Subject: Pocket camera drone for next year's gift range

Hello,

We sell hobby gifts under our own brand. We want a small quadcopter with folding arms and a forward camera for first-time flyers, to be taken out of a pocket and flown in a living room or a calm garden at up to 35 °C. We plan on 200,000 a year.

Ready to fly, it should fit a 115 mm square over the turning propellers and weigh 25 g. Folded, with the propellers still on, it should fit a box of 55 × 105 × 35 mm. The arms must stay put both open and folded, and survive a finger pushing with 10 N at the motor.

It runs from one 3.7 V lithium cell. Please plan for an average of 8 W and 0.09 hours in the air, a little over five minutes. Customers will buy spare batteries, so a swap must need no tools and must not be possible the wrong way round.

It flies from our 2.4 GHz remote, sends live pictures to a phone over WiFi, and holds its height when the sticks are released. A modest picture is enough. We need a power control and one further control on top. We will also sell clip-on propeller guards, so give them something to hold.

It must pass EN 71-1, and the battery IEC 62133-2. Expect blocked propellers and collisions with furniture.

Our contract maker is a general toy and electronics house. It has plastics, rubber, sheet-metal and machining shops, board assembly, printing, plating and packing, and the usual suppliers of motors, cells, radio modules, castings, springs and fasteners.

Regards,
Product Manager

The designer's answer:

**What the brief fixes**

The hard limits are the 55 × 105 × 35 mm folded box and the 25 g. The main structural load is 10 N on a motor. The electrical worst case is four blocked rotors. Heights below are from the ground.

**Folding four rotors into the box**

1. *The arms fold.* The rotors stand 58.3 mm apart across and 53.5 mm along. A rigid frame would be about 67 mm wide over the motor pods even with the blades turned, against 55 mm allowed.

2. *They swing inward across nose and tail.* The pivots are 36 mm apart across and 32 mm along, and each arm is 15.5 mm to its rotor. Laid straight along the sides, two arms would bring their motor axes within 1 mm, with pods 8.5 mm wide. Folded 100° across the ends, the axes stay 10.9 mm apart.

3. *Propellers are 42 mm.* Open, they sweep 58.3 + 42 = 100.3 mm. Folded, the front and rear rotors are 50.2 mm apart along the body, so blades turned fore and aft leave 8.2 mm between tips. A propeller of 50.2 mm would touch its neighbour.

4. *The battery lies under the electronics.* Behind the 22.4 mm flight board, a 30 mm pack would make the body about 54 mm long. The folded rotors stand 10.6 mm beyond the end walls, so the blades would span 2 × (27 + 10.6 + 21) = 117 mm. Stacked, they span 92 mm.

**Lift from a bare motor shaft**

5. *Drive.* Each propeller presses directly onto a 6 × 15 mm coreless motor. Its two sleeve bearings carry the rotor, and no gear is needed. At 30,000 rpm it lifts about 11 g, so four lift 44 g. Hovering at 28.6 g takes 30,000 × √(7.15/11) ≈ 24,000 rpm and about 0.31 N mm, against 0.4 N mm rated. Full thrust takes 0.31 × 11/7.15 ≈ 0.48 N mm, so it is for short bursts.

6. *Propellers are polypropylene*, which bends in a collision. The edges are 0.42 mm thick and blunt, for fingers. The bore is 0.76 ± 0.03 mm on a 0.8 mm shaft, so even the largest bore grips by 0.01 mm.

7. *Motor seat.* The motor enters its pod from below, and its thrust bears on a ring with a 4 mm hole. Four ribs, crushed 0.03 mm each, hold the can. The foot snaps in beneath and covers the leads.

**A pivot that holds still and takes a finger**

8. *Pivot.* A tapered post on the upper shell, 3 mm at its root, runs through the arm's knuckle into a socket in the lower shell. A screw draws the two together. The post is held at both ends, and the knuckle keeps 0.2 mm of end play.

9. *Detent.* A finger moulded on the lower shell clicks into a notch at each end of the fold. Separate springs would add four small parts to place in every aircraft. The notches lie slightly past the stops, so the finger keeps pushing the arm home. It presses with about 2 N between notches and 0.9 N at rest, both estimates to be tested.

10. *Stops.* The finger load gives 10 × 15.5 = 155 N mm. Open, the arm lands on the end of the side wall and on a rib inside the lobe, which take an estimated 17 N and 20 N. Folded, it lands on a block of the lower shell and then, as that gives, on one of the upper shell. Both are about 3.6 mm from the pivot, so together they carry 155/3.6 ≈ 43 N.

**A battery that goes in one way**

11. *Cell.* 8 W for 0.09 h is 0.72 Wh, or 195 mAh at 3.7 V, so I take a 200 mAh cell rated 5 A, and 8 A for 10 s.

12. *Pack.* A loose pouch on a lead would expose a soft cell and have users pulling on wires. The cell therefore sits in a welded 21 × 9 × 30 mm case with a protection board. The pack slides in from behind against spring contacts. A square catch drops into an eye in the bay's floor. Upside down, the catch hits the roof. The contacts run minus, plus, plus, minus, which is safe either way.

13. *Release.* Pressing a tab behind the pack lowers the catch's tongue. Two ledges stop it after 1.5 mm, so a thumb cannot overbend it.

**Blocked rotors and a warm video board**

14. *Current.* Four stalled motors draw 4 × 1.7 A, and the electronics about 0.3 A, in all 7.1 A. Two 4 A contacts per pole carry 8 A, and three 2.5 A plug ways carry 7.5 A. The controller cuts the motors after 0.1 s above 4 A. It also cuts them after 0.2 s at 0.5 A more than their commands should draw, which catches one blocked rotor.

15. *Control.* The flight board carries radio, gyro and a barometer under foam for holding height. Two switches sit under the top buttons.

16. *Heat.* The bought WiFi video board loses 3.7 × 0.25 ≈ 0.9 W. A 30 × 14 × 0.2 mm aluminium spreader takes this to air passing between the arm slots and six belly slots. From 70 °C the board is to slow its own picture, which is still to be arranged.

17. *Leads.* Motor leads run under the arm and round the pivot in a tunnel, clear of the post. A loose loop in the body feeds the fold.

**How each family is made**

- Shells, arms, feet, buttons and pack case: injection-moulded ABS. At this volume the moulds replace separate hinges, springs and latches. They ask for draft, nearly even walls, and slides for the nose, battery bay and arms.
- Propellers: injection-moulded polypropylene, in two hands.
- Flight and pack boards: etched FR4 with placed parts.
- Pack contacts: blanked brass, gold-plated. Heat spreader: blanked aluminium.
- Foams and the cell's polyester guard: die-cut.
- Bought: motors, cell, camera, video board, switches, connectors and six 1.4 × 4 mm screws.

**Building upside down**

1. Glue the radio's antenna to the flight board on drops that hold it about 2 mm clear of the copper. Lay the upper shell on its back. Add the buttons, camera and flight board, and drive two screws.
2. Press the motors into the arms, lay the leads and snap in the feet. Set the arms on their posts and plug them in. Glue each lead loop at its plug end.
3. Add the video board, spreader and battery connector. Glue the video antenna to the side wall.
4. Close with the lower shell, which carries no wires, and drive four screws.
5. Weld the pack and slide it in. Press on the propellers.

For repair, four screws open the body.

**Check against the brief**

Three changes called for below have still to be worked out and are not in the model: the larger cell, with its pack and feet, the thinner walls, and the video board's slowing when hot.

- 200,000 a year: not shown yet. The processes suit it, but cavities and cycle times must be worked out, for 800,000 feet a year among others.
- 115 mm square open: met, 100.3 × 95.5 mm.
- 55 × 105 × 35 mm folded: met, about 47 × 92 × 29.3 mm, with the blades turned fore and aft by hand.
- 25 g: missed. The parts add up to an estimated 28.6 g. Full thrust is then 44/28.6 ≈ 1.5 times the weight, which is modest. Shells, arms and pack case must lose 3.6 g, and whatever the larger cell and its pack add, through thinner walls, as far as the 10 N, collision and battery tests allow. The 3.6 g alone is about a third of their plastic, so a remainder is likely, and is a question for the buyer.
- Arms stay put: to be tested. The detent fingers stay slightly bent, so ABS creep will weaken them. The force that remains must be worked out, and the fingers thickened if it is too small to hold the arms.
- 10 N at a motor: to be tested. The open stop's wall is estimated at 30 MPa, and the folded stops carry 43 N, at first on the lower block alone. Before release, the stress in that 1.2 mm wide block must be calculated, and the block widened if it comes near the yield of ABS. A push up or down, which bends the arm and loads its post, needs its own sum.
- 3.7 V: met.
- 8 W and 0.09 h: missed. The cell gives 0.74/8 = 0.0925 h only if emptied, and hovering alone may take 2.1 A × 3.7 V ≈ 7.8 W, which leaves little for climbing. The flight needs 0.72/0.74 ≈ 97% of the cell's energy, more than a small cell yields at 2.2 A. A larger one must be chosen by discharge test at the power the heavier aircraft draws, at the cost of a thicker pack, longer feet and more weight.
- Tool-free, one-way battery: met. Upside down it is stopped, and back to front it offers the springs no contacts. The rear arms must be open, since folded pods stand behind the pack.
- Remote, live picture and height hold: provided for; to be tested.
- Two top controls: met.
- Guard mounting: met, one lug on each pod.
- 35 °C: to be tested in flight, missed on the ground. In still air the full picture may heat the spreader by 50 K, to 85 °C, and video switches off at 80 °C. The video board must therefore be made to slow its own picture from 70 °C, but it may still cut out on the ground. Slowed, it must lose less than 0.9 × 45/50 ≈ 0.8 W; how much less, a test in still air must show, since the board is hotter than its spreader.
- EN 71-1 and IEC 62133-2: to be tested. The battery protector's thresholds need checking against its data sheet.
- Blocked propellers: cut-off provided; to be tested.
- Furniture collisions: to be tested. Lead loops and antennas have no clips and could shift. The antennas are therefore glued down, and the loops at their plug ends only, so that they still feed the fold.

design.py (build123d, millimetres) builds the pieces and their assembly, and ends with product, the parts list, where each made piece names the folder of its shop programs. Its other words: bodies: what moves as one, the first standing still; joins: how the copies of a body hold; joints: a tree, each at 0 in the pose drawn; after: joints that move first; holds_by: the pair that keeps a setting, or hand, or load; stops: copies that meet at the end of a range; followers: pushed along until they touch; cables: drawn only; order: each copy with the way it comes from, and how far; show: about six seconds of the product at work; comes_out: pulls right out; limbs: a latch, tab or flap that bends as part of its piece; yearly: how many are made in a year; spec: the ratings, loads, sizes and flows of such a product; drives: what moves each axis; tools: tool points with their payload; balances: it walks, flies, swims or balances; tolerances: datums, sizes and fits that matter, by piece. Part 1 of 2:

FILE: design.py
"""Foldable mini camera quadcopter. The nose points to -y; the feet stand on z = 0."""
import math
from functools import cache

from build123d import *

WALL = 0.9
DRAFT, FINE_DRAFT = 1, 0.5
CORNERS = {"rear left": (1, 1), "front right": (-1, -1), "front left": (1, -1), "rear right": (-1, 1)}

# Axes
PIVOT_X, PIVOT_Y = 18, 16
ARM_L, ARM_ANGLE = 15.5, 44
FOLD = 100  # inward, across the nose or the tail

# Body
WAIST_X, WAIST_R, LOBE_R = 16.9, 6, 5.3
END_Y, END_X = 14.5, 8.8  # front and rear wall, and where their flat ends
SPLIT_Z = 12.5
BELLY_T, BELLY_BEVEL, BEVEL_ARC = 1.2, 0.5, (-50, 170)
BELLY_Z = SPLIT_Z - BELLY_T
CROWN_Z, CROWN_R = 25, 95
BEVEL_DROP, BEVEL_IN, BEVEL_OVER = 2, 2, 0.8
SLOT_X = 11  # the arm slots open the end walls from here outward
PANEL_W, PANEL_L, PANEL_H, PANEL_GAP_R = 25.6, 22.4, 0.65, 6.4
PANEL_TIP_R, PANEL_REAR_R = 3, 1.8
CAP_L, CAP_W, CAP_R, CAP_H, CAP_OUT = 7.5, 4.5, 2, 0.8, 1.3
CAP_BROW, CAP_SLOPE = 3.6, 38  # from so far out, a cap rolls down toward its arm
TONGUE_R, TONGUE_H, TONGUE_FLARE_Y = 4.4, 0.6, (-8.8, -12.9)
NOSE_W, NOSE_Y, NOSE_BROW_Z, NOSE_CHIN_R = 15.4, -16.4, 22.1, 2.5
CHIN_Z = 5  # where the nose has run out into the battery box
NOSE_ROOM_W = 10.4
LENS_Z, LENS_D, BEZEL_D, BEZEL_H = 17.5, 6.2, 8.2, 0.6
PAD_R, PAD_H, PAD_END_Y = 5.6, 0.8, 14.1
BOX_W, BOX_Z, BOX_REAR_Y = 23.8, 2.8, 14.2
LOCATOR_T = 1.2
INTAKE, INTAKE_X, INTAKE_PITCH = (2.4, 5.2), 13.3, 6.4  # air slots in the belly, beside the battery box

# Buttons
KEY_Y, KEY_D, KEY_TOP = -4.4, 4.7, 25.8
POWER_Y, POWER_D, POWER_FLAT = 10.4, 6.4, 2.4
SIGN_R, SIGN_W, SIGN_DEPTH = 2.4, 0.4, 0.25
KEY_GAP = 0.2
KEY_SEAT_Z, KEY_FLANGE, STEM_D, KEY_TRAVEL = 23.9, 0.8, 1.5, 0.25
KEY_LIFT = 0.2  # a button rests on its switch, so far under its seat that no tolerance holds the switch down
FLANGE_Z = KEY_SEAT_Z - KEY_LIFT

# Arm, measured from its pivot along +x
ARM_W, ARM_TOP, KNUCKLE_R, POD_BLEND = 4.3, 19.7, 3.4, 2
END_PLAY, PIVOT_PLAY = 0.1, 0.075
ARM_Z = SPLIT_Z + END_PLAY
CHANNEL_W, CHANNEL_TOP, TUNNEL_TOP = 2.1, ARM_TOP - 1.2, 15.2
POST_D, SHOULDER_D, POST_Z, SOCKET_PLAY = 3, 4.6, 11.8, 0.05  # the post runs through the knuckle into a socket of the lower shell
SLEEVE_R, FENCE_R, FENCE_END, RAMP_END = 2.4, (3.15, 4.2), 255, 215  # the leads pass the post between its sleeve and a fence
# Detent: a finger on the lower shell presses its pawl into a notch in the knuckle's top edge. Each notch lies past its stop,
# so that the pawl bears on one flank and holds the arm against the stop
DETENT_ANGLE, DETENT_FLANK, DETENT_PRESS, DETENT_LIFT = 190, 40, 0.25, 0.2
FINGER_R, FINGER_W, FINGER_T, FINGER_TOP = 3.55, 4.6, (0.95, 0.85), 20.7
FINGER_TAPER = 7  # degrees a side: the finger narrows toward its pawl, and so bends evenly along its length
PAWL_Z, PAWL_CREST, FINGER_WINDOW = 19.05, 0.3, 1.2
PAWL_R = KNUCKLE_R - (ARM_TOP - ARM_Z) * math.tan(math.radians(FINE_DRAFT)) - DETENT_PRESS - DETENT_LIFT
STOP_ALONG, STOP_L, STOP_WINDOW = (3, 4.2), 3, (15.5, 18.2)  # the folded arm's stops, one on each shell
OPEN_STOP = (3.55, 0), (3.55, 12), (5, 9), (5, 0)  # the rib that stops the open arm: each corner's radius, and its angle behind the fence's end
OPEN_STOP_Z, FENCE_TOP, FENCE_LEAN = 15.7, 18.3, 0.13  # rib and fence meet above the leads
POD_D, POD_Z, POD_TOP, SKIRT_TAPER = 8.5, 5.5, 20.3, 1.5
CAGE_TOP, CAGE_POST_W, CAGE_HOLE = 24.3, 2.3, 4
VENT_W, VENT_Z = 1.7, (6.3, 13.4)
GILL_X, GILL_TOP = -2.4, 12.3  # the narrow slots beside the fin, from the motor's axis
BROW_Z, BROW_OUT, BROW_W = (17.9, 19.8), 0.85, 4.9
LUG_W, LUG_Z, LUG_OUT = 3.2, 14.2, 0.7
FIN_BACK, TOE_X, TOE_R, HEEL_X = 5.2, -2.6, 0.9, 3.1  # from the motor's axis
FIN_GAP = 0.03  # the fin lies against the pod, and gives if it is tight

# Coreless motor 6 x 15 and its propeller
MOTOR_D, MOTOR_L, SHAFT_D, SHAFT_L, MOTOR_NOSE_D = 6, 15, 0.8, 4.5, 2.2
MOTOR_Z = CAGE_TOP - 1.1
PLUG_TOP = MOTOR_Z - MOTOR_L
BORE_D, MOUTH_D = 6.02, 6.35  # the pod's bore stands clear of the can, from its top to its mouth
PRESS, RIB_ANGLES = 0.06, (55, 125, 235, 305)  # four sharp ribs, which the can crushes
RIB_R = (MOTOR_D - PRESS) / 2
PLUG_PLAY, BARB, BARB_LAND, BARB_ROOM = 0.06, 0.35, 0.3, 0.2  # the leg's plug snaps into the two side vents, with room for a long motor
BARB_Z = VENT_Z[0] + BARB_ROOM
HUB_D, HUB_Z, HUB_TOP, HUB_BORE = 3.8, 24.7, 29.3, SHAFT_D - 0.04
HUB_BORE_BAND = 0.03  # each way, held by a ground core pin, so that the largest bore still grips the shaft
DIMPLE = 0.25
BLADE_T, BLADE_EDGE = 0.88, 0.42  # blunt edges
BLADE = [  # radius, chord in plan, rise from trailing to leading edge, height of mid-chord
    (1, 2.6, 2, 26.2), (3, 3.7, 2.2, 26.3), (6, 5.2, 2.2, 26.6), (9, 6.4, 2, 26.8), (12, 7.2, 1.8, 27), (15, 7.3, 1.5, 27.1),
    (17.5, 6.6, 1.2, 27.1), (19.2, 5.3, 0.9, 27.1), (20.3, 3.6, 0.6, 27.1), (20.8, 2.2, 0.35, 27.1), (21, 1.1, 0.2, 27.1)]
PROP_POSE = {"rear left": -53, "front right": -44, "front left": 47, "rear right": 50}  # heading of the blades

# Thread-forming screws 1.4 x 4
SCREW_D, SCREW_L, HEAD_D, HEAD_H = 1.4, 4, 2.7, 1.15
PILOT_D, CLEAR_D, TIP_ROOM = 1.1, 1.6, 0.6
SCREW_SEAT_Z = POST_Z - WALL

# Battery pack, measured from its contact face along +z
PACK_W, PACK_H, PACK_R, PACK_L, PACK_CAP_L = 21, 9, 3.7, 30, 1.8
PAD_PITCH, CONTACT, CONTACT_R, PACK_WINDOW = 2, (1.4, 3.8, 0.8), 0.4, (8.2, 4.4)
PAD_X = [(k - 1.5) * PAD_PITCH for k in range(4)]  # minus, plus, plus, minus: the same either way up
PLUG_MARK_D, PLUG_MARK_X, FACE_RIM, FACE_SINK, SEAM = 2.6, 7.2, 0.8, 0.15, 0.15
PACK_WALL, PACK_FACE = 1.1, 1.3
LIP_L, LIP_PLAY, DIRECTOR = 0.8, 0.05, (0.4, 0.3)  # the caps' locating lips, and the width and height of the ridges that melt in the weld
CATCH_AT, CATCH_W, CATCH_L, CATCH_H = 24.2, 4, 1.6, 1
CELL, CELL_AT, TAB_X, TAB_W = (18, 6, 23), 3.6, 6.9, 1.4  # the case has room for 0.5 more length and a tenth more thickness
GUARD, GUARD_R, CUSHION = (12, 5, 0.25), 1, (12, 4, 3)
PACK_BOARD, PACK_BOARD_R = (16.6, 6), 2.4

# Battery bay
BAY_Y, PACK_PLAY, FLOOR_T = -12.5, 0.15, 1
OVERTRAVEL = 0.2  # the pack goes in so much further for the latch to click; the contacts then hold it back against the latch
PACK_Y, PACK_Z = BAY_Y + OVERTRAVEL, BOX_Z + FLOOR_T + PACK_PLAY + PACK_H / 2
ROOF_Z = PACK_Z + PACK_H / 2 + PACK_PLAY + FLOOR_T
LATCH_W, LATCH_Y, SLIT = 13, 0, 1
LATCH_TAB_W, TAB_DROP, TAB_RAMP, TAB_END_Y = 11, 1.1, 25, 20.3  # the latch's release tab, and the ramp on which the catch rides in
LEDGE_X, LEDGE_Y, LEDGE_Z, LATCH_TRAVEL = (5.8, 8.8, 11), (12.2, 14), 1.65, 1.5  # the tongue's rear corners land on two ledges once the catch is free
RELIEF_Y = (LEDGE_Y[0] - 0.3, LEDGE_Y[1] + 1)  # so far those corners are thinned from below, which keeps the ledges off the ground
TAB_ROOT_Y = 7.5  # from here the tongue thickens toward the tab, and so carries the thumb's force past its eye
LATCH_OPEN = round(math.degrees(math.atan2(LATCH_TRAVEL, LEDGE_Y[1] - LATCH_Y - SLIT / 2)), 1)
THUMB_WINDOW, THUMB_Y = (16, 7), -7
CONNECTOR_W, CONNECTOR_T, CONNECTOR_HEAD, CONNECTOR_PLAY, LEAF_PRESS = 9.4, 0.85, (14.4, 3.3, 1.1), 0.1, 0.2
CONNECTOR_Y, CONNECTOR_Z = BAY_Y - CONNECTOR_T, BOX_Z + FLOOR_T + WALL
PEG_D, PEG_X, PEG_Y = 1, 6.1, -11.8

# Boards
BOARD_W, BOARD_Y, BOARD_T, BOARD_Z, BOARD_R = 27, (-9.6, 12.8), 0.8, 19.2, 1.5
BOARD_TOP = BOARD_Z + BOARD_T
BOARD_SCREW_X, BOSS_D = 11.2, 3
REST_Y, REST_T, REST_TOP, REST_STEM_X = 12.75, 1.2, BOARD_Z - 0.2, 1.8  # the wall that catches the board behind the power button
SWITCH, PLUNGER_H = (4.2, 2.8, 1.4), 0.5
SWITCH_TOP = BOARD_TOP + SWITCH[2] + PLUNGER_H
BAROMETER_AT, FOAM, FOAM_R = (-6.5, 4.6), (6.2, 5.6, 2), 0.6
FRAME, FRAME_WINDOW, WINDOW_R = (*FOAM[:2], 1), (3.1, 2.5), 0.3
ANTENNA_AT = (7.6, -8.6)
VIDEO, VIDEO_Y, TAPE = (18, 13, 2), -1.8, (10, 8, 2)
VIDEO_Z = BOARD_Z - TAPE[2] - VIDEO[2]
SPREADER, SPREADER_R, SPREADER_Y, RAIL_X = (30, 14, 0.2), 1.5, -2.4, 9.5  # the video board's heat spreader, and the rails that back it
SPREADER_Z = VIDEO_Z - SPREADER[2]
CAMERA_Y, CAMERA_L = NOSE_Y + WALL + 0.1, 4.7
# Pico-EZmate sockets under the flight board: ways, x, y, and the side (+y or -y) to which the leads leave
WAY_PITCH, SOCKET_Y, SOCKET_H, LEAD_Z = 1.2, (-2.5, 2), 1.55, 0.85
SOCKETS = {**{name: (2, sx * 11.05, sy * 4.9, sy) for name, (sx, sy) in CORNERS.items()}, "battery": (6, -3.3, 7.4, 1), "video": (3, 5.1, 7.4, 1)}

UP = (Align.CENTER, Align.CENTER, Align.MIN)
DOWN = (Align.CENTER, Align.CENTER, Align.MAX)
BACK = (Align.CENTER, Align.MIN, Align.MIN)


def tan(degrees):
    return math.tan(math.radians(degrees))


def polar(r, degrees):
    return r * math.cos(math.radians(degrees)), r * math.sin(math.radians(degrees))


def heading(sx, sy, angle):
    """An angle of the rear left corner, mirrored into the corner sx, sy."""
    x, y = polar(1, angle)
    return math.degrees(math.atan2(sy * y, sx * x))


def at_corner(sx, sy, r=0, angle=0):
    x, y = polar(r, angle)
    return sx * (PIVOT_X + x), sy * (PIVOT_Y + y)


def arm_place(sx, sy):
    return Location((*at_corner(sx, sy), 0), heading(sx, sy, ARM_ANGLE))


def pivots(z):
    return [(*at_corner(*corner), z) for corner in CORNERS.values()]


def detent_place(sx, sy):
    """At the pivot, with +x toward the detent's finger."""
    return Location((*at_corner(sx, sy), 0), heading(sx, sy, ARM_ANGLE + DETENT_ANGLE))


def post_r(z):
    return POST_D / 2 - (ARM_TOP - z) * tan(FINE_DRAFT)


def pawl_outline(back):
    """The detent's V about the x axis, from its crest out to the radius back"""
    half = PAWL_CREST / 2 + (back - PAWL_R) / tan(DETENT_FLANK)
    return (PAWL_R, PAWL_CREST / 2), (PAWL_R, -PAWL_CREST / 2), (back, -half), (back, half)


# ---------------------------------------------------------------- body

def crown_z(x, y):
    return CROWN_Z - CROWN_R + math.sqrt(CROWN_R ** 2 - x * x - y * y)


def crown(lift=0):
    """The ball of which the body's top is a part."""
    return Solid.make_sphere(CROWN_R + lift, Plane((0, 0, CROWN_Z - CROWN_R), x_dir=(0, 0, -1), z_dir=(1, 0, 0)))


def plan_edges(inset=0, crease_angle=180):
    """The waisted outline with its four lobes, edge by edge."""
    reach = WAIST_X + WAIST_R - PIVOT_X
    turn = math.degrees(math.acos(reach / (WAIST_R + LOBE_R)))
    waist = Vector(WAIST_X - inset, PIVOT_Y - reach * tan(turn))
    neck, side, tip, shoulder, crease = (Vector(*at_corner(1, 1, LOBE_R - inset, a)) for a in (-turn, 0, 60, 120, crease_angle))
    end = Vector(END_X, END_Y - inset)
    quarter = [Edge.make_tangent_arc(waist, (0, 1), neck), Edge.make_three_point_arc(neck, side, tip),
               Edge.make_three_point_arc(tip, shoulder, crease), Edge.make_tangent_arc(end, (1, 0), crease)]
    rear = [*quarter, Edge.make_line(end, (-end.X, end.Y)), *(e.mirror(Plane.YZ) for e in quarter[::-1]),
            Edge.make_line((-waist.X, waist.Y), (-waist.X, -waist.Y))]
    return rear + [e.rotate(Axis.Z, 180) for e in rear]


def rim(edges, height):
    """An outline lifted to height(x, y)."""
    curves, last = [], edges[0] @ 0
    for edge in edges:
        points = [edge @ (k / 10) for k in range(11)]
        points = points if (points[0] - last).length < 0.001 else points[::-1]
        last = points[-1]
        curves.append(Edge.make_spline([Vector(p.X, p.Y, height(p.X, p.Y)) for p in points], parameters=list(range(11))))
    return Wire(curves)


@cache
def hull(depth=0):
    """Side wall, bevel and crown of the upper shell, or the surface that lies so deep under them."""
    lean, sink, crease = (CROWN_Z - BEVEL_DROP - SPLIT_Z) * tan(DRAFT), 0.3 * depth, 180 + 10 * depth
    rims = [rim(plan_edges(depth, crease), lambda x, y: SPLIT_Z - depth / 10),
            rim(plan_edges(depth + lean, crease), lambda x, y: crown_z(x, y) - BEVEL_DROP - sink),
            rim(plan_edges(depth + BEVEL_IN, crease), lambda x, y: crown_z(x, y) + BEVEL_OVER - sink),
            rim(plan_edges(depth + BEVEL_IN, crease), lambda x, y: CROWN_Z + 3)]
    with BuildPart() as part:
        add(Solid.make_loft(rims, ruled=True))
        add(crown(-depth), mode=Mode.INTERSECT)
    return part.part


def raised(outline, lift, edge=0, base=ARM_TOP):
    """A pad of that outline whose top follows the crown."""
    with BuildPart() as pad:
        extrude(outline.moved(Location((0, 0, base))), amount=CROWN_Z + 3 - base, dir=(0, 0, 1))
        add(crown(lift), mode=Mode.INTERSECT)
        if edge:
            fillet(pad.faces().filter_by(GeomType.SPHERE).edges(), edge)
    return pad.part


def panel_outline(inset=0):
    with BuildSketch() as panel:
        Rectangle(PANEL_W, PANEL_L)
        with Locations((0, KEY_Y - PANEL_L / 2)):
            SlotCenterToCenter(PANEL_L, 2 * PANEL_GAP_R, rotation=90, mode=Mode.SUBTRACT)
        with Locations((0, POWER_Y)):
            Circle(PANEL_GAP_R, mode=Mode.SUBTRACT)
        fillet(panel.vertices().group_by(Axis.Y)[0], PANEL_TIP_R)
        fillet(panel.vertices().group_by(Axis.Y)[-1], PANEL_REAR_R)
        if inset:
            offset(amount=-inset)
    return panel.sketch


def tail_outline():
    with BuildSketch() as tail:
        with Locations((0, POWER_Y)):
            Circle(PAD_R)
            Rectangle(2 * PAD_R, PAD_R, align=(Align.CENTER, Align.MIN))
        split(bisect_by=Plane.XZ.offset(-PAD_END_Y))
        fillet(tail.vertices().group_by(Axis.Y)[-1], 1.2)
    return tail.sketch


def cap(sx, sy):
    """The oval over a pivot."""
    place = arm_place(sx, sy)
    with BuildSketch() as oval:
        with Locations(place * Location((CAP_OUT, 0))):
            RectangleRounded(CAP_L, CAP_W, CAP_R)
    brow = Location((CAP_BROW, 0, crown_z(*at_corner(sx, sy, CAP_BROW, ARM_ANGLE)) + CAP_H), (0, CAP_SLOPE, 0))
    with BuildPart() as pad:
        add(raised(oval.sketch, CAP_H, 0.35))
        split(bisect_by=Plane(place * brow), keep=Keep.BOTTOM)
    return pad.part


def power_outline(grow=0, flat=0):
    with BuildSketch() as key:
        with Locations((0, POWER_Y)):
            Circle(POWER_D / 2 + grow)
        split(bisect_by=Plane.XZ.offset(-POWER_Y - POWER_FLAT - flat))
    return key.sketch


def brow_plane(depth=0):
    return Plane((0, NOSE_Y, NOSE_BROW_Z), x_dir=(1, 0, 0), z_dir=(0, -1, 1)).offset(-depth)


def nose():
    """The camera's nose with its bezel, and the tongue that runs back from it round the front button."""
    with BuildPart() as part:
        with BuildSketch(Plane.XY.offset(SPLIT_Z)) as plan:
            with BuildLine():
                Polyline((0, NOSE_Y), (NOSE_W / 2, NOSE_Y), (NOSE_W / 2, TONGUE_FLARE_Y[1]), (TONGUE_R, TONGUE_FLARE_Y[0]), (TONGUE_R, KEY_Y))
                mirror(about=Plane.YZ)
                ThreePointArc((TONGUE_R, KEY_Y), (0, KEY_Y + TONGUE_R), (-TONGUE_R, KEY_Y))
            make_face()
            rows = plan.vertices().group_by(Axis.Y)
            fillet(rows[1] + rows[2], 2)
        extrude(amount=CROWN_Z + 2 - SPLIT_Z, dir=(0, 0, 1))
        draft(part.faces().filter_by(Axis.Z, reverse=True), Plane.XY.offset(SPLIT_Z), DRAFT)
        add(crown(TONGUE_H), mode=Mode.INTERSECT)
        split(bisect_by=brow_plane(), keep=Keep.BOTTOM)
        front = [e for e in part.edges() if e.center().Y < NOSE_Y + 0.5 and e.center().Z > SPLIT_Z + 1]
        top = [e for e in part.edges() if e.center().Z > NOSE_BROW_Z + 0.3 and abs(e.tangent_at().Z) < 0.9]
        fillet(front + top, 0.55)
        with BuildSketch(Plane.XZ):  # rounded chin
            with Locations((0, SPLIT_Z)):
                Rectangle(2 * NOSE_W, 2 * NOSE_CHIN_R)
                RectangleRounded(NOSE_W, 4 * NOSE_CHIN_R, NOSE_CHIN_R, align=(Align.CENTER, Align.MIN), mode=Mode.SUBTRACT)
        extrude(amount=-2 * NOSE_Y, mode=Mode.SUBTRACT)
        with BuildPart() as bezel:
            with Locations(Location((0, NOSE_Y + 0.4, LENS_Z), (90, 0, 0))):
                Cone(BEZEL_D / 2, BEZEL_D / 2 - 0.2, BEZEL_H + 0.3, align=UP)
            fillet(bezel.edges().group_by(Axis.Y)[0], 0.3)
        with Locations(Location((0, NOSE_Y, LENS_Z), (90, 0, 0))):
            Cylinder(LENS_D / 2, 3, mode=Mode.SUBTRACT)
    return part.part


def nose_room():
    """The camera's pocket"""
    with BuildPart() as room:
        with BuildSketch(Plane.XY.offset(SPLIT_Z - 0.1)):
            with Locations((0, NOSE_Y + WALL)):
                Rectangle(NOSE_ROOM_W, 5, align=(Align.CENTER, Align.MIN))
        extrude(amount=crown_z(0, END_Y) - WALL - SPLIT_Z, taper=0.6)
        split(bisect_by=brow_plane(WALL), keep=Keep.BOTTOM)
    return room.part


def arm_slot(sx, sy):
    """The room in which an arm swings; the wall that ends it is the arm's stop when open."""
    edge = Vector(*at_corner(sx, sy, ARM_W / 2, ARM_ANGLE - 90))
    far = edge + Vector(*polar(2 * LOBE_R, heading(sx, sy, ARM_ANGLE)))
    points = [(edge.X, edge.Y), (far.X, far.Y), (sx * SLOT_X, far.Y + sy * 2), (sx * SLOT_X, sy * (END_Y - 2)), at_corner(sx, sy, 2, 230)]
    with BuildPart() as slot:
        with BuildSketch(Plane.XY.offset(SPLIT_Z - 0.1)):
            Polygon(*points[::sx * sy], align=None)
        extrude(amount=ARM_TOP + END_PLAY + 0.1 - SPLIT_Z, taper=FINE_DRAFT)
    return slot.part


def fold_stop(sx, sy, root_z, tip_z):
    """A block on which the side of a folded arm lands"""
    near, far = STOP_ALONG
    corners = [(near, ARM_W / 2), (far, ARM_W / 2), (far, ARM_W / 2 + STOP_L), (near, ARM_W / 2 + STOP_L)]
    points = [at_corner(sx, sy, math.hypot(u, v), ARM_ANGLE + FOLD + math.degrees(math.atan2(v, u))) for u, v in corners]
    with BuildPart() as stop:
        with BuildSketch(Plane.XY.offset(root_z)):
            Polygon(*points[::sx * sy], align=None)
        extrude(amount=tip_z - root_z, taper=0.6)
    return stop.part


def open_stop(sx, sy):
    """A rib inside the lobe, on which the open arm's fence lands; it shares the load with the end of the side wall"""
    points = [at_corner(sx, sy, r, ARM_ANGLE + FENCE_END - behind) for r, behind in OPEN_STOP]
    with BuildPart() as stop:
        with BuildSketch(Plane.XY.offset(OPEN_STOP_Z)):
            Polygon(*points[::sx * sy], align=None)
        extrude(amount=CROWN_Z - OPEN_STOP_Z, taper=-FINE_DRAFT)
        add(hull(0.1), mode=Mode.INTERSECT)
    return stop.part


def roof_notch():
    """Where the battery bay passes the rear wall"""
    with BuildPart() as notch:
        with Locations((0, END_Y, SPLIT_Z - 0.1)):
            Box(BOX_W - 0.4, 5, ROOF_Z + 0.2 - SPLIT_Z, align=UP)
    return notch.part


def button_holes():
    with BuildPart() as holes:
        with BuildSketch(Plane.XY.offset(KEY_SEAT_Z)):
            with Locations((0, KEY_Y)):
                Circle(KEY_D / 2 + KEY_GAP)
            add(power_outline(KEY_GAP, KEY_GAP))
        extrude(amount=3)
        with BuildSketch(Plane.XY.offset(KEY_SEAT_Z)):  # room for the flanges
            with Locations((0, KEY_Y)):
                Circle(KEY_D / 2 + KEY_FLANGE + KEY_GAP)
            add(power_outline(KEY_FLANGE + KEY_GAP, KEY_GAP))
        extrude(amount=-3)
    return holes.part


def posts():
    """Four pivots and two board bosses, all bored for screws, and the seat of the round button"""
    with BuildPart() as part:
        with Locations(*pivots(ARM_TOP + END_PLAY)):
            Cylinder(SHOULDER_D / 2, 1.7, align=UP)
            Cone(post_r(POST_Z), post_r(ARM_TOP + END_PLAY), ARM_TOP + END_PLAY - POST_Z, align=DOWN)
        with Locations(*pivots(POST_Z)):
            Cone(PILOT_D / 2 + 0.025, PILOT_D / 2 - 0.025, SCREW_L - WALL + TIP_ROOM, align=UP, mode=Mode.SUBTRACT)
        chamfer(part.edges().group_by(Axis.Z)[0], 0.25)
        with Locations((0, 0, BOARD_TOP)), GridLocations(2 * BOARD_SCREW_X, 0, 2, 1):
            Cone(BOSS_D / 2, BOSS_D / 2 + 0.08, crown_z(BOARD_SCREW_X, 0) + 0.1 - BOARD_TOP, align=UP)
            Cone(PILOT_D / 2 + 0.025, PILOT_D / 2 - 0.025, SCREW_L - BOARD_T + TIP_ROOM, align=UP, mode=Mode.SUBTRACT)
        with Locations((0, KEY_Y, KEY_SEAT_Z)):
            Cylinder(KEY_D / 2 + KEY_FLANGE + 2 * KEY_GAP, 0.6, align=UP)
    return part.solids()


def connector_ribs():
    """Two ribs beside the camera, whose pegs carry the battery connector"""
    with BuildPart() as ribs:
        with BuildSketch(Plane.XY.offset(ROOF_Z)):
            with Locations((0, PEG_Y + PEG_D * 0.8)), GridLocations(2 * PEG_X, 0, 2, 1):
                Rectangle(PEG_D + 0.1, END_Y + PEG_Y, align=(Align.CENTER, Align.MAX))
        extrude(amount=CROWN_Z - ROOF_Z, taper=-FINE_DRAFT)
        add(hull(0.1), mode=Mode.INTERSECT)
        with Locations((0, PEG_Y, ROOF_Z)), GridLocations(2 * PEG_X, 0, 2, 1):
            Cylinder(PEG_D / 2, CONNECTOR_HEAD[2] - 0.1, align=DOWN)
        chamfer(ribs.edges().group_by(Axis.Z)[0], 0.2)
    return ribs.solids()


@cache
def make_upper_shell():
    with BuildPart() as shell:
        add(hull())
        add([nose(), raised(panel_outline(), PANEL_H, 0.5), raised(tail_outline(), PAD_H, 0.75), *(cap(*corner) for corner in CORNERS.values())])
        add(hull(WALL), mode=Mode.SUBTRACT)
        add([raised(panel_outline(WALL), PANEL_H - WALL), nose_room(), roof_notch(), *(arm_slot(*corner) for corner in CORNERS.values())], mode=Mode.SUBTRACT)
        add([*posts(), *connector_ribs(), *(fold_stop(*corner, ARM_TOP + 1.6, STOP_WINDOW[1]) & hull(0.1) for corner in CORNERS.values())])
        add([open_stop(*corner) for corner in CORNERS.values()])
        add(button_holes(), mode=Mode.SUBTRACT)
    return shell.part


def bay(past=1):
    """The room of the pack, which narrows toward the front, with the connector's recess"""
    with BuildPart() as room:
        with BuildSketch(Plane.XZ.offset(-BOX_REAR_Y - past)):
            with Locations((0, PACK_Z)):
                grow = 2 * (PACK_PLAY + past * tan(FINE_DRAFT))
                RectangleRounded(PACK_W + grow, PACK_H + grow, 1)
        extrude(amount=BOX_REAR_Y + past - BAY_Y, taper=FINE_DRAFT)
        with Locations((0, CONNECTOR_Y - CONNECTOR_PLAY, CONNECTOR_Z - 0.2)):
            Box(CONNECTOR_W + 2 * CONNECTOR_PLAY, 2, SPLIT_Z - 0.4 - CONNECTOR_Z, align=BACK)
        with Locations((0, CONNECTOR_Y + 0.1, CONNECTOR_Z)), GridLocations(PACK_W - 5, 0, 2, 1):  # pockets that keep the front wall even
            Box(4, 2, SPLIT_Z - 1 - CONNECTOR_Z, align=BACK)
    return room.part


def connector_funnel():
    """Leads the battery connector into its recess as the belly closes"""
    with BuildPart() as funnel:
        with BuildSketch(Plane.XY.offset(SPLIT_Z - 0.6)):
            with Locations((0, CONNECTOR_Y - CONNECTOR_PLAY)):
                Rectangle(CONNECTOR_W + 2 * CONNECTOR_PLAY, 2, align=(Align.CENTER, Align.MIN))
        extrude(amount=0.7, taper=-40)
    return funnel.part


def finger():
    """A detent's spring, standing free as it is moulded, with +x away from the pivot. Its sloping top leads it past the knuckle"""
    root, tip = FINGER_T
    with BuildPart() as part:
        with BuildSketch(Plane.XZ):
            Polygon((FINGER_R, SPLIT_Z), (FINGER_R + root + 0.3, SPLIT_Z), (FINGER_R + root, SPLIT_Z + 0.5), (FINGER_R + tip, PAWL_Z), (FINGER_R + tip - 0.02, FINGER_TOP),
                    (FINGER_R - 0.04, FINGER_TOP), (FINGER_R - 0.06, PAWL_Z), align=None)
        extrude(amount=FINGER_W, both=True)
        with BuildSketch(Plane.XY.offset(PAWL_Z)):
            Polygon(*pawl_outline(FINGER_R + 0.1), align=None)
        extrude(amount=FINGER_TOP - PAWL_Z, dir=(0, 0, 1))
        with BuildSketch(Plane.XY.offset(SPLIT_Z)):
            Rectangle(4 * FINGER_R, FINGER_W)
        extrude(amount=FINGER_TOP - SPLIT_Z, taper=FINGER_TAPER, mode=Mode.INTERSECT)
        split(bisect_by=Plane((PAWL_R, 0, ARM_TOP - END_PLAY), z_dir=(-1, 0, 1)), keep=Keep.BOTTOM)
    return part.part


def latch_tab():
    """Carries the latch tongue on behind the pack, where a thumb presses it down"""
    top, low, foot_y = BOX_Z + FLOOR_T, BOX_Z - TAB_DROP, BOX_REAR_Y + TAB_DROP / tan(TAB_RAMP)
    with BuildPart() as tab:
        with BuildSketch(Plane.YZ):
            Polygon((TAB_ROOT_Y, top), (TAB_ROOT_Y, BOX_Z), (foot_y - 0.2, low), (TAB_END_Y, low),
                    (TAB_END_Y, top - TAB_DROP), (foot_y, top - TAB_DROP), (BOX_REAR_Y, top), align=None)
        extrude(amount=LATCH_W / 2, both=True)
        with Locations((0, RELIEF_Y[1], low)), GridLocations(LATCH_W, 0, 2, 1):
            Box(LATCH_W - LATCH_TAB_W, TAB_END_Y, top, align=BACK, mode=Mode.SUBTRACT)
        fillet(tab.edges().filter_by(Axis.Z).group_by(Axis.Y)[-1], 2)
    return tab.part


def latch_ledges():
    """Reach from the bay's floor under the tongue's rear corners, so that a thumb cannot overbend it"""
    (tip, heel, root), slit, low, high = LEDGE_X, LATCH_W / 2 + SLIT, LEDGE_Z - WALL, BOX_Z + FLOOR_T / 2
    with BuildPart() as ledges:
        with BuildSketch(Plane.XZ.offset(-LEDGE_Y[1])):
            Polygon((tip, low), (heel, low), (root, BOX_Z), (root, high), (slit, high), (slit, LEDGE_Z), (tip, LEDGE_Z), align=None)
        extrude(amount=LEDGE_Y[1] - LEDGE_Y[0])
        mirror(about=Plane.YZ)
    return ledges.solids()


@cache
def make_lower_shell():
    with BuildPart() as shell:
        extrude(Face(Wire(plan_edges())).moved(Location((0, 0, BELLY_Z))), amount=BELLY_T, dir=(0, 0, 1))
        for sx, sy in CORNERS.values():  # bevel under each lobe
            start, pivot = heading(sx, sy, BEVEL_ARC[sx * sy < 0]), (*at_corner(sx, sy), BELLY_Z)
            with BuildSketch(Plane(pivot, x_dir=polar(1, start), z_dir=polar(1, start - 90))):
                Polygon((LOBE_R - BELLY_BEVEL - 0.1, -0.1), (LOBE_R + 0.1, -0.1), (LOBE_R + 0.1, BELLY_BEVEL + 0.1), align=None)
            revolve(axis=Axis(pivot, (0, 0, 1)), revolution_arc=BEVEL_ARC[1] - BEVEL_ARC[0], mode=Mode.SUBTRACT)
        for z, y, width in ((SPLIT_Z, NOSE_Y, NOSE_W - 2 * NOSE_CHIN_R + 1), (CHIN_Z, 0.2 - END_Y, NOSE_W - 2 * NOSE_CHIN_R)):  # chin under the nose
            with BuildSketch(Plane.XY.offset(z)):
                with Locations((0, y)):
                    RectangleRounded(width, 3, 0.8, align=(Align.CENTER, Align.MIN))
        loft()
        with BuildPart() as box:
            with BuildSketch(Plane.XY.offset(BELLY_Z)):
                with Locations((0, (BOX_REAR_Y - END_Y) / 2)):
                    RectangleRounded(BOX_W, BOX_REAR_Y + END_Y, 0.8)
            extrude(amount=BOX_Z - BELLY_Z, taper=DRAFT)
            fillet(box.edges().group_by(Axis.Z)[0], 0.4)
        with BuildPart() as roof:
            with Locations((0, CONNECTOR_Y, SPLIT_Z)):
                Box(BOX_W - 0.6, END_Y - CONNECTOR_Y - 0.1, ROOF_Z - SPLIT_Z, align=BACK)
            fillet(roof.faces().sort_by(Axis.Z)[-1].edges().filter_by(Axis.Y), 1)
        add(bay(), mode=Mode.SUBTRACT)
        with BuildSketch(Plane.XY.offset(ROOF_Z)):  # the connector's way in, and windows that lighten the roof
            with Locations((0, CONNECTOR_Y)):
                Rectangle(CONNECTOR_HEAD[0] + 0.8, CONNECTOR_HEAD[1] + 0.4, align=(Align.CENTER, Align.MIN))
            with Locations((0, 1.5)), GridLocations(9.4, 10.4, 2, 2):
                RectangleRounded(7.8, 8.8, 1)
        extrude(amount=SPLIT_Z - ROOF_Z, mode=Mode.SUBTRACT)
        add(connector_funnel(), mode=Mode.SUBTRACT)
        add(latch_tab())
        with BuildSketch(Plane.XY.offset(BOX_Z - TAB_DROP)):  # the latch tongue with its eye, and a window where a thumb slides the pack out
            with Locations((0, LATCH_Y)), GridLocations(LATCH_W + SLIT, 0, 2, 1):
                SlotOverall(END_Y + SLIT - LATCH_Y, SLIT, rotation=90, align=(Align.MIN, Align.CENTER))
            with Locations((0, PACK_Y + CATCH_AT)):
                Rectangle(CATCH_W + 0.6, CATCH_L + 2 * OVERTRAVEL, align=(Align.CENTER, Align.MAX))
            with Locations((0, THUMB_Y)):
                RectangleRounded(*THUMB_WINDOW, 3)
        extrude(amount=TAB_DROP + 2, mode=Mode.SUBTRACT)
        with Locations((0, RELIEF_Y[0], LEDGE_Z)), GridLocations(LATCH_W, 0, 2, 1):  # the corners' way down to the ledges
            Box(LATCH_W - LATCH_TAB_W, RELIEF_Y[1] - RELIEF_Y[0], LATCH_TRAVEL, align=BACK, mode=Mode.SUBTRACT)
        add(latch_ledges())
        with BuildSketch(Plane.XY.offset(ROOF_Z)):  # rails behind the heat spreader
            with Locations((0, SPREADER_Y)), GridLocations(2 * RAIL_X, 0, 2, 1):
                SlotOverall(SPREADER[1] - 4, LOCATOR_T, rotation=90)
        extrude(amount=SPREADER_Z - ROOF_Z, taper=DRAFT)
        with BuildSketch(Plane.XY.offset(SPLIT_Z)):  # lips that locate the upper shell
            with GridLocations(2 * (WAIST_X - WALL - LOCATOR_T / 2 - 0.1), 0, 2, 1):
                SlotOverall(11, LOCATOR_T, rotation=90)
        extrude(amount=1.2, taper=4)
        with Locations(*pivots(BELLY_Z)):  # pads for the screw heads
            Cone(HEAD_D / 2 + 0.4, HEAD_D / 2 + 0.8, BELLY_Z - SCREW_SEAT_Z, align=DOWN)
        with BuildSketch(Plane.XY.offset(BELLY_Z)):  # air slots, and the windows through which the mould forms the pawls
            with GridLocations(2 * INTAKE_X, INTAKE_PITCH, 2, 3):
                RectangleRounded(*INTAKE, 0.8)
            with Locations(*[detent_place(*corner) * Location((FINGER_R, 0)) for corner in CORNERS.values()]):
                Rectangle(FINGER_WINDOW, FINGER_W, align=(Align.MAX, Align.CENTER))
        extrude(amount=BELLY_T, mode=Mode.SUBTRACT)
        add([finger().moved(detent_place(*corner)) for corner in CORNERS.values()])
        add([fold_stop(*corner, SPLIT_Z, STOP_WINDOW[0]) for corner in CORNERS.values()])
        with BuildPart():  # the board's rest, which also stiffens the bay's mouth
            with BuildSketch(Plane.XY.offset(ROOF_Z)):
                with Locations((0, REST_Y)):
                    Rectangle(PACK_W, REST_T)
                with Locations((REST_STEM_X, REST_Y)):
                    Rectangle(REST_T, 1.6, align=(Align.CENTER, Align.MAX))
            extrude(amount=REST_TOP - ROOF_Z, taper=0.6)
            with BuildSketch(Plane.XZ):
                Polygon((-PACK_W / 2, ROOF_Z + 0.5), (-PACK_W / 2, ROOF_Z), (PACK_W / 2, ROOF_Z), (PACK_W / 2, ROOF_Z + 0.5), (4, ROOF_Z + 2),
                        (2.5, REST_TOP), (-2.5, REST_TOP), (-4, ROOF_Z + 2), align=None)
            extrude(amount=-END_Y, mode=Mode.INTERSECT)
        with Locations(*pivots(POST_Z)):  # sockets for the posts
            Cylinder(post_r(POST_Z) + SOCKET_PLAY, SPLIT_Z - POST_Z, align=UP, mode=Mode.SUBTRACT)
            Cylinder(CLEAR_D / 2, WALL, align=DOWN, mode=Mode.SUBTRACT)
        with Locations(*pivots(SPLIT_Z)):
            Cone(post_r(POST_Z) + SOCKET_PLAY, post_r(POST_Z) + SOCKET_PLAY + 0.25, 0.25, align=DOWN, mode=Mode.SUBTRACT)
    return shell.part


def key_stem(y):
    """Reaches down to the switch"""
    with BuildPart() as stem:
        with Locations((0, y, SWITCH_TOP)):
            Cone(STEM_D / 2, STEM_D / 2 + 0.1, FLANGE_Z - SWITCH_TOP, align=UP)
    return stem.part


@cache
def make_round_button():
    with BuildPart() as key:
        with Locations((0, 0, FLANGE_Z)):
            Cylinder(KEY_D / 2, KEY_TOP - FLANGE_Z, align=UP)
            Cylinder(KEY_D / 2 + KEY_FLANGE, WALL, align=DOWN)
        fillet(key.edges().group_by(Axis.Z)[-1], 0.3)
        add(key_stem(0))
    return key.part


@cache
def make_power_button():
    with BuildSketch() as sign:
        with Locations((0, POWER_Y)):
            Circle(SIGN_R)
            Circle(SIGN_R - SIGN_W, mode=Mode.SUBTRACT)
            Rectangle(SIGN_R + SIGN_W, POWER_D, align=(Align.CENTER, Align.MIN), mode=Mode.SUBTRACT)
            Rectangle(SIGN_W, SIGN_R - SIGN_W, align=(Align.CENTER, Align.MIN))
    with BuildPart() as groove:
        add(raised(sign.sketch, PAD_H + 1))
        add(crown(PAD_H - SIGN_DEPTH), mode=Mode.SUBTRACT)
    with BuildPart() as key:
        add(raised(power_outline(), PAD_H + 0.05, base=FLANGE_Z))
        add(groove.part, mode=Mode.SUBTRACT)
        with BuildSketch(Plane.XY.offset(FLANGE_Z)):
            add(power_outline(KEY_FLANGE))
        extrude(amount=-WALL)
        add(key_stem(POWER_Y))
    return key.part


# ---------------------------------------------------------------- arms and rotors

def pod_r(z):
    return POD_D / 2 - abs(z - ARM_Z) * tan(DRAFT if z > ARM_Z else SKIRT_TAPER)


def pod_bore():
    """Seat for a 6 mm motor can: four straight crush ribs stand in a bore that opens with draft to the mouth for the leg's plug"""
    with BuildPart() as bore:
        with BuildSketch(Plane((ARM_L, 0, 0), x_dir=(-1, 0, 0), z_dir=(0, 1, 0))):
            Polygon((0, POD_Z), (MOUTH_D / 2 + 0.1, POD_Z), (MOUTH_D / 2, POD_Z + 0.3), (BORE_D / 2, MOTOR_Z), (0, MOTOR_Z), align=None)
        revolve(axis=Axis((ARM_L, 0, 0), (0, 0, 1)))
        with BuildSketch(Plane.XY.offset(PLUG_TOP + 0.3)):
            with Locations(*[Location((ARM_L, 0, 0), angle) for angle in RIB_ANGLES]):
                Polygon((RIB_R, 0), (RIB_R + 0.4, -0.4), (RIB_R + 0.4, 0.4), align=None)
        extrude(amount=MOTOR_Z - PLUG_TOP, mode=Mode.SUBTRACT)
    return bore.part


@cache
def lead_way():
    """The channel under the beam, and its way round the post's sleeve into the body; open downward"""
    with BuildPart() as way:
        with BuildSketch(Plane.YZ) as section:  # its roof is rounded where it breaks into the pod
            with Locations((0, ARM_Z - 0.1)):
                Trapezoid(CHANNEL_W, CHANNEL_TOP + 0.1 - ARM_Z, 90 - FINE_DRAFT, align=(Align.CENTER, Align.MIN))
            fillet(section.vertices().group_by(Axis.Y)[-1], 0.6)
        extrude(amount=ARM_L)
        split(bisect_by=Plane((SLEEVE_R + 0.1, 0, ARM_Z), z_dir=(1, 0, -tan(DRAFT))))
        with BuildSketch(Plane.XY.offset(ARM_Z - 0.1)):
            with BuildLine():
                ramp_start = RAMP_END + math.degrees(math.acos(SLEEVE_R / KNUCKLE_R))
                ramp = Line(polar(SLEEVE_R, ramp_start), Vector(polar(SLEEVE_R, ramp_start)) + Vector(polar(KNUCKLE_R, ramp_start - 90)))
                mouth = Polyline(ramp @ 1, polar(LOBE_R, FENCE_END + 3), polar(FENCE_R[0], FENCE_END + 3))
                fence = RadiusArc(mouth @ 1, polar(FENCE_R[0], -28), -FENCE_R[0])
                channel = Polyline(fence @ 1, (FENCE_R[1], -CHANNEL_W / 2), (ARM_L / 2, -CHANNEL_W / 2), (ARM_L / 2, 0), (SLEEVE_R, 0))
                RadiusArc(channel @ 1, ramp @ 0, SLEEVE_R)
            make_face()
        extrude(amount=TUNNEL_TOP + 0.1 - ARM_Z, dir=(0, 0, 1), taper=FINE_DRAFT)
    return way.part


def skirt_slits():
    """The pod's outer vent, and the gap behind the fin, of which a narrow slot shows on each side; the leg closes them below."""
    with BuildPart() as cuts:
        with BuildSketch(Plane.XY.offset(POD_Z - 0.1)):
            with Locations((ARM_L, 0)):
                Rectangle(POD_D / 2 + 1, VENT_W + 0.1, align=(Align.MIN, Align.CENTER))
        extrude(amount=VENT_Z[1] + 0.1 - POD_Z, taper=FINE_DRAFT)
        with BuildSketch(Plane.XY.offset(POD_Z - 0.1)):
            with Locations((ARM_L + GILL_X, 0)):
                Rectangle(POD_D / 2, POD_D, align=(Align.MAX, Align.CENTER))
        extrude(amount=GILL_TOP + 0.1 - POD_Z, taper=FINE_DRAFT)
        with Locations((ARM_L, 0, GILL_TOP - 0.1)):
            Box(POD_D / 2 + 1, CHANNEL_W, ARM_Z - GILL_TOP + 0.1, align=(Align.MAX, Align.CENTER, Align.MIN))
    return cuts.solids()


@cache
def make_arm():
    motor_axis = Axis((ARM_L, 0, 0), (0, 0, 1))
    with BuildPart() as arm:
        with BuildSketch(Plane.XY.offset(ARM_Z)) as plan:  # knuckle, and the beam, which blends into the pod
            Circle(KNUCKLE_R)
            Rectangle(ARM_L, ARM_W, align=(Align.MIN, Align.CENTER))
            with Locations((ARM_L, 0)):
                Circle(POD_D / 2 - 0.15)
            fillet(plan.vertices().filter_by_position(Axis.X, ARM_L / 2, ARM_L), POD_BLEND)
        extrude(amount=ARM_TOP - ARM_Z, taper=FINE_DRAFT)
        with BuildPart():  # the leads' fence, whose drafted end is a shoulder for the open stop
            with BuildSketch(Plane.XZ):
                Polygon((SLEEVE_R, ARM_Z), (FENCE_R[1], ARM_Z), (FENCE_R[1] - FENCE_LEAN, FENCE_TOP), (SLEEVE_R, FENCE_TOP), align=None)
            revolve(axis=-Axis.Z, revolution_arc=180)
            split(bisect_by=Plane((0, 0, OPEN_STOP_Z), z_dir=(*polar(1, FENCE_END + 90), -tan(FINE_DRAFT))))
        with BuildSketch(Plane.XZ):  # pod
            with Locations((ARM_L, 0)):
                Polygon((0, POD_Z), (pod_r(POD_Z), POD_Z), (POD_D / 2, ARM_Z), (pod_r(POD_TOP), POD_TOP - 0.3), (pod_r(POD_TOP) - 0.3, POD_TOP), (0, POD_TOP), align=None)
        revolve(axis=motor_axis)
        with BuildPart() as cage:  # four posts and the ring on which the motor bears
            with Locations((ARM_L, 0, POD_TOP - 0.3)):
                Cone(pod_r(POD_TOP), pod_r(POD_TOP) - 0.15, CAGE_TOP + 0.3 - POD_TOP, align=UP)
            fillet(cage.edges().group_by(Axis.Z)[-1], 0.7)
            with BuildSketch(Plane.XY.offset(POD_TOP - 0.3)):
                with Locations((ARM_L, 0)):
                    Rectangle(POD_D + 1, CAGE_POST_W)
                    Rectangle(CAGE_POST_W, POD_D + 1)
            extrude(amount=CAGE_TOP - POD_TOP + 1, taper=3, mode=Mode.INTERSECT)
            with Locations((ARM_L, 0, MOTOR_Z)):
                Cone(RIB_R - 0.02, RIB_R - 0.07, CAGE_TOP - MOTOR_Z, align=UP)
        with BuildPart():  # bumper
            with BuildSketch(Plane((ARM_L, 0, 0), x_dir=(0, -1, 0), z_dir=(-1, 0, 0))) as brow:
                r, out = pod_r(POD_TOP) - 0.3, POD_D / 2 + BROW_OUT
                Polygon((r, BROW_Z[0]), (out, BROW_Z[0]), (out, BROW_Z[1] - 0.7), (r, BROW_Z[1]), align=None)
                fillet(brow.vertices().group_by(Axis.X)[-1], 0.4)
            revolve(axis=motor_axis, revolution_arc=180)
            Box(4 * ARM_L, BROW_W, POD_TOP, align=UP, mode=Mode.INTERSECT)
        with BuildSketch(Plane.XZ):  # lug for a propeller guard
            with Locations((ARM_L + POD_D / 2, 0)):
                Polygon((-1, LUG_Z), (0.05, LUG_Z), (LUG_OUT - 0.3, BROW_Z[0] - 1.3), (LUG_OUT, BROW_Z[0] - 1.1), (LUG_OUT - 0.2, BROW_Z[0] + 0.2), (-1, BROW_Z[0] + 0.2), align=None)
        extrude(amount=LUG_W / 2, both=True)
        add(pod_bore(), mode=Mode.SUBTRACT)
        with Locations((ARM_L, 0, MOTOR_Z)):
            Cylinder(CAGE_HOLE / 2, 2, align=UP, mode=Mode.SUBTRACT)
        add([lead_way(), *skirt_slits()], mode=Mode.SUBTRACT)
        with BuildSketch(Plane.XZ):  # side vents, whose sills the leg's barbs catch
            with Locations((ARM_L, VENT_Z[0])):
                RectangleRounded(VENT_W, VENT_Z[1] - VENT_Z[0], 0.15, align=(Align.CENTER, Align.MIN))
        extrude(amount=POD_D, both=True, mode=Mode.SUBTRACT)
        with BuildSketch(Plane.XZ):  # the pivot's bore, with the post's taper
            low, high = post_r(ARM_Z) + PIVOT_PLAY, post_r(ARM_TOP) + PIVOT_PLAY
            Polygon((0, ARM_Z), (low, ARM_Z), (high, ARM_TOP - 0.3), (high + 0.3, ARM_TOP), (0, ARM_TOP), align=None)
        revolve(axis=Axis.Z, mode=Mode.SUBTRACT)
        with BuildSketch(Plane.XY.offset(PAWL_Z - 0.3)):  # the detent's notches, open and folded
            for angle, past in ((DETENT_ANGLE, 1), (DETENT_ANGLE - FOLD, -1)):
                with Locations(Location((0, 0, 0), angle) * Location((0, past * DETENT_PRESS / tan(DETENT_FLANK)))):
                    Polygon(*pawl_outline(FINGER_R), align=None)
        extrude(amount=2, dir=(0, 0, 1), mode=Mode.SUBTRACT)
    return arm.part


@cache
def make_mirrored_arm():
    with BuildPart() as arm:
        add(make_arm().mirror(Plane.XZ))
    return arm.part

@cache
def make_leg():
    """Foot, fin and the strip that closes the arm's wire channel, about the motor's axis."""
    lean, fin_front = ARM_Z * tan(0.6), 0.9 - POD_D / 2
    with BuildPart() as leg:
        with BuildSketch(Plane.XZ) as side:
            with BuildLine():
                Polyline((HEEL_X, POD_Z), (fin_front, POD_Z), (fin_front, ARM_Z), (-FIN_BACK, ARM_Z), (lean - FIN_BACK, 0), (TOE_X, 0))
                toe = JernArc((TOE_X, 0), (1, 0), 4, 50)
                Line(toe @ 1, (HEEL_X, POD_Z))
            make_face()
            fillet(side.vertices().sort_by_distance((-FIN_BACK, 0))[0], TOE_R)
        extrude(amount=ARM_W, both=True)
        with BuildSketch(Plane.YZ):
            Polygon((lean - ARM_W / 2, 0), (ARM_W / 2 - lean, 0), (ARM_W / 2, ARM_Z), (-ARM_W / 2, ARM_Z), align=None)
        extrude(amount=POD_D, both=True, mode=Mode.INTERSECT)
        fillet([e for e in leg.edges() if abs(e.center().Y) > 1 and e.center().Z < ARM_Z - 1 and (e.center().Z < POD_Z - 1 or e.center().X < 0.3 - FIN_BACK)], 0.4)
        with Locations((0, 0, POD_Z)):  # the fin hugs the pod
            Cone(pod_r(POD_Z) + FIN_GAP, POD_D / 2 + FIN_GAP, ARM_Z - POD_Z, align=UP, mode=Mode.SUBTRACT)
        with BuildPart() as plug:  # stands in the bore behind the motor
            with Locations((0, 0, POD_Z)):
                Cylinder(MOUTH_D / 2 - PLUG_PLAY, PLUG_TOP - POD_Z, align=UP)
            chamfer(plug.edges().group_by(Axis.Z)[-1], 0.25)
        with BuildPart():  # two barbs, which spread the skirt's halves and snap into the side vents
            with BuildSketch(Plane.XZ):
                inside, crest = MOUTH_D / 2 - 0.3, MOUTH_D / 2 + BARB
                Polygon((inside, BARB_Z), (crest, BARB_Z), (crest, BARB_Z + BARB_LAND), (inside, PLUG_TOP - 0.2), align=None)
            revolve()
            Box(VENT_W - 0.3, 2 * POD_D, ARM_Z, align=UP, mode=Mode.INTERSECT)
        with BuildPart():  # sills that close the slots beside the fin
            with Locations((0, 0, POD_Z)):
                Cone(pod_r(POD_Z) + FIN_GAP, POD_D / 2 + FIN_GAP, ARM_Z - POD_Z, align=UP)
            with Locations((GILL_X - 0.15, 0, POD_Z)):
                Box(POD_D, POD_D, VENT_Z[0] - POD_Z, align=(Align.MAX, Align.CENTER, Align.MIN), mode=Mode.INTERSECT)
        with Locations((0, 0, POD_Z)):  # a sill that closes the outer vent, and clocks the leg
            Box(pod_r(POD_Z) - 0.05, VENT_W - 0.1, VENT_Z[0] - POD_Z, align=(Align.MIN, Align.CENTER, Align.MIN))
        with Locations((-POD_D / 2 - 0.1, 0, ARM_Z)):  # cover strip
            Box(ARM_L - POD_D / 2 - KNUCKLE_R + 0.3, CHANNEL_W - 0.2, 1.2, align=(Align.MAX, Align.CENTER, Align.MIN))
        with Locations((0, 0, POD_Z + WALL)):
            Cylinder(MOTOR_D / 2 - 1.2, 3, align=UP, mode=Mode.SUBTRACT)
        with BuildPart(mode=Mode.SUBTRACT):  # room for the leads' loop
            with BuildSketch(Plane.XZ):
                Polygon((-3.95, 2), (-1.4, 2), (1.1, 5.1), (1.2, PLUG_TOP + 1), (-4.05, PLUG_TOP + 1), align=None)
            extrude(amount=ARM_W, both=True)
            with BuildSketch(Plane.XY.offset(PLUG_TOP + 1)):
                Rectangle(2 * POD_D, CHANNEL_W)
            extrude(amount=-PLUG_TOP - 1, taper=0.6, mode=Mode.INTERSECT)
    return leg.part


def blade_points(row, lift_edge=0, lift_mid=0):
    """Trailing edge, mid-chord and leading edge at one radius, for a propeller that turns anticlockwise."""
    r, chord, rise, z = row
    camber = 0.03 * chord
    return [Vector(r, -chord / 2, z - rise / 2 + lift_edge), Vector(r, 0, z + camber + lift_mid), Vector(r, chord / 2, z + rise / 2 + lift_edge)]


def blade_section(row):
    thick = min(BLADE_T, BLADE_EDGE + row[1] / 8)
    top, bottom = (blade_points(row, side * BLADE_EDGE / 2, side * thick / 2) for side in (1, -1))
    return Wire([Edge.make_spline(top), Edge.make_line(top[2], bottom[2]), Edge.make_spline(bottom[::-1]), Edge.make_line(bottom[0], top[0])])


@cache
def make_propeller_ccw():
    blade = Solid.make_loft([blade_section(row) for row in BLADE])
    with BuildPart() as prop:
        with Locations(Location((0, 0, HUB_Z), 90)):
            Cylinder(HUB_D / 2, HUB_TOP - HUB_Z, align=UP)
        fillet(prop.edges().group_by(Axis.Z)[-1], HUB_D / 2 - 0.25)
        with PolarLocations(0, 2):
            add(blade)
        with Locations((0, 0, MOTOR_Z + SHAFT_L)):  # press fit on a 0.8 mm motor shaft, whose tip sets the hub's height
            Cylinder(HUB_BORE / 2, SHAFT_L, align=DOWN, mode=Mode.SUBTRACT)
        with Locations((0, 0, HUB_TOP)):  # dimple for the gate
            Cone(0.45, 0.55, DIMPLE, align=DOWN, mode=Mode.SUBTRACT)
        with Locations((0, 0, HUB_Z)):  # lead-in
            Cone(HUB_BORE / 2 + 0.3, HUB_BORE / 2, 0.3, align=UP, mode=Mode.SUBTRACT)
    return prop.part


@cache
def make_propeller_cw():
    with BuildPart() as prop:
        add(make_propeller_ccw().mirror(Plane.XZ))
    return prop.part


# ---------------------------------------------------------------- battery pack

def pack_body(z0, z1, depth=0):
    """A length of the pack's outside, which is widest at the catch; or of the surface so deep under it."""
    levels = [z0, CATCH_AT, z1] if z0 < CATCH_AT < z1 else [z0, z1]
    with BuildPart() as part:
        for z in levels:
            less = depth + abs(z - CATCH_AT) * tan(FINE_DRAFT)
            with BuildSketch(Plane.XY.offset(z)):
                RectangleRounded(PACK_W - 2 * less, PACK_H - 2 * less, PACK_R - less)
        loft(ruled=True)
    return part.part


def pack_room(z0, z1, depth=PACK_WALL):
    """The inside of the pack, which widens all the way to the rear"""
    with BuildPart() as room:
        with BuildSketch(Plane.XY.offset(z1)):
            less = depth + (CATCH_AT - z1) * tan(FINE_DRAFT)
            RectangleRounded(PACK_W - 2 * less, PACK_H - 2 * less, PACK_R - less)
        extrude(amount=z0 - z1, taper=FINE_DRAFT)
    return room.part


def director(seam, way):
    """The ridge on an end of the sleeve that melts into the cap as it is welded, drawn as it is moulded"""
    width, height = DIRECTOR
    with BuildPart() as ridge:
        for side, mode in ((-1, Mode.ADD), (1, Mode.SUBTRACT)):
            for z, half in ((seam, width / 2), (seam + way * height, 0.03)):
                less = (PACK_WALL + SEAM) / 2 + (CATCH_AT - seam) * tan(FINE_DRAFT) + side * half
                with BuildSketch(Plane.XY.offset(z)):
                    RectangleRounded(PACK_W - 2 * less, PACK_H - 2 * less, PACK_R - less)
            loft(mode=mode)
    return ridge.part


@cache
def make_pack_sleeve():
    front, rear = PACK_CAP_L, PACK_L - PACK_CAP_L
    with BuildPart() as sleeve:
        add(pack_body(front, rear))
        chamfer(sleeve.edges().group_by(Axis.Z)[0] + sleeve.edges().group_by(Axis.Z)[-1], SEAM)
        with Locations((0, PACK_H / 2 - 0.1, CATCH_AT)):  # catch on the underside, square at both ends: it stops a pack that is upside down
            Box(CATCH_W, CATCH_H + 0.1, CATCH_L, align=(Align.CENTER, Align.MIN, Align.MAX))
        chamfer(sleeve.edges().filter_by(Axis.X).group_by(Axis.Y)[-1].sort_by(Axis.Z)[0], 0.2)
        add(pack_room(0, PACK_L), mode=Mode.SUBTRACT)
        add([director(front, -1), director(rear, 1)])
    return sleeve.part


@cache
def make_pack_front_cap():
    with BuildPart() as cap:
        add(pack_body(0, PACK_CAP_L))
        chamfer(cap.edges().group_by(Axis.Z)[0], 0.3)
        with BuildPart():  # lips at both round ends, which locate the sleeve
            add(pack_room(PACK_CAP_L, PACK_CAP_L + LIP_L, PACK_WALL + LIP_PLAY))
            Box(2 * PLUG_MARK_X, PACK_H, PACK_L, mode=Mode.SUBTRACT)
        chamfer(cap.faces().group_by(Axis.Z)[-1].edges().filter_by(GeomType.LINE, reverse=True), 0.2)
        with BuildSketch(Plane.XY.offset(PACK_FACE)):  # seat of the board
            RectangleRounded(PACK_BOARD[0] + 0.2, PACK_BOARD[1] + 0.2, PACK_BOARD_R + 0.1)
        extrude(amount=PACK_CAP_L, mode=Mode.SUBTRACT)
        with BuildSketch():
            RectangleRounded(*PACK_WINDOW, 0.3)
        extrude(amount=PACK_FACE, mode=Mode.SUBTRACT)
        with BuildSketch():  # the face lies within a rim, round two discs
            RectangleRounded(PACK_W - 2 * FACE_RIM, PACK_H - 2 * FACE_RIM, PACK_R - FACE_RIM)
            with GridLocations(2 * PLUG_MARK_X, 0, 2, 1):
                Circle(PLUG_MARK_D / 2, mode=Mode.SUBTRACT)
        extrude(amount=FACE_SINK, mode=Mode.SUBTRACT)
    return cap.part


@cache
def make_pack_rear_cap():
    seam = PACK_L - PACK_CAP_L
    with BuildPart() as cap:
        add(pack_body(seam, PACK_L))
        fillet(cap.edges().group_by(Axis.Z)[-1], 0.4)
        add(pack_room(seam - LIP_L, seam, PACK_WALL + LIP_PLAY))  # lip that locates it in the sleeve
        chamfer(cap.edges().group_by(Axis.Z)[0], 0.25)
        add(pack_body(seam - LIP_L, PACK_L - PACK_WALL, 2 * PACK_WALL), mode=Mode.SUBTRACT)
    return cap.part


@cache
def make_cell_cushion():
    """Fills the room that is left for the cell's tolerance"""
    return foam_pad(*CUSHION)


@cache
def make_pack_contact():
    with BuildPart() as contact:
        with BuildSketch():
            RectangleRounded(*CONTACT[:2], CONTACT_R)
        extrude(amount=CONTACT[2])
    return contact.part


@cache
def make_cell_guard():
    """Keeps the board's parts off the pouch in a crash"""
    with BuildPart() as guard:
        with BuildSketch():
            RectangleRounded(*GUARD[:2], GUARD_R)
        extrude(amount=GUARD[2])
    return guard.part


@cache
def make_pack_board():
    with BuildPart() as board:
        with BuildSketch():
            RectangleRounded(*PACK_BOARD, PACK_BOARD_R)
        extrude(amount=BOARD_T)
    return board.part


# ---------------------------------------------------------------- flight board

@cache
def make_flight_board():
    with BuildPart() as board:
        with BuildSketch():
            with Locations((0, sum(BOARD_Y) / 2)):
                RectangleRounded(BOARD_W, BOARD_Y[1] - BOARD_Y[0], BOARD_R)
            with GridLocations(2 * BOARD_SCREW_X, 0, 2, 1):
                Circle(CLEAR_D / 2, mode=Mode.SUBTRACT)
        extrude(amount=BOARD_T)
    return board.part


def foam_pad(length, width, thickness):
    with BuildPart() as pad:
        with BuildSketch():
            RectangleRounded(length, width, FOAM_R)
        extrude(amount=thickness)
    return pad.part


@cache
def make_barometer_foam():
    return foam_pad(*FOAM)


@cache
def make_barometer_frame():
    """Lies round the sensor and carries the foam that keeps the rotors' wash off it."""
    with BuildPart() as frame:
        add(foam_pad(*FRAME))
        with BuildSketch():
            RectangleRounded(*FRAME_WINDOW, WINDOW_R)
        extrude(amount=FRAME[2], mode=Mode.SUBTRACT)
    return frame.part


@cache
def make_foam_tape():
    return foam_pad(*TAPE)


@cache
def make_heat_spreader():
    """Stuck on the video board's shield can with thermal tape; its ends lie over the belly's air slots."""
    with BuildPart() as spreader:
        with BuildSketch():
            RectangleRounded(*SPREADER[:2], SPREADER_R)
        extrude(amount=SPREADER[2])
    return spreader.part
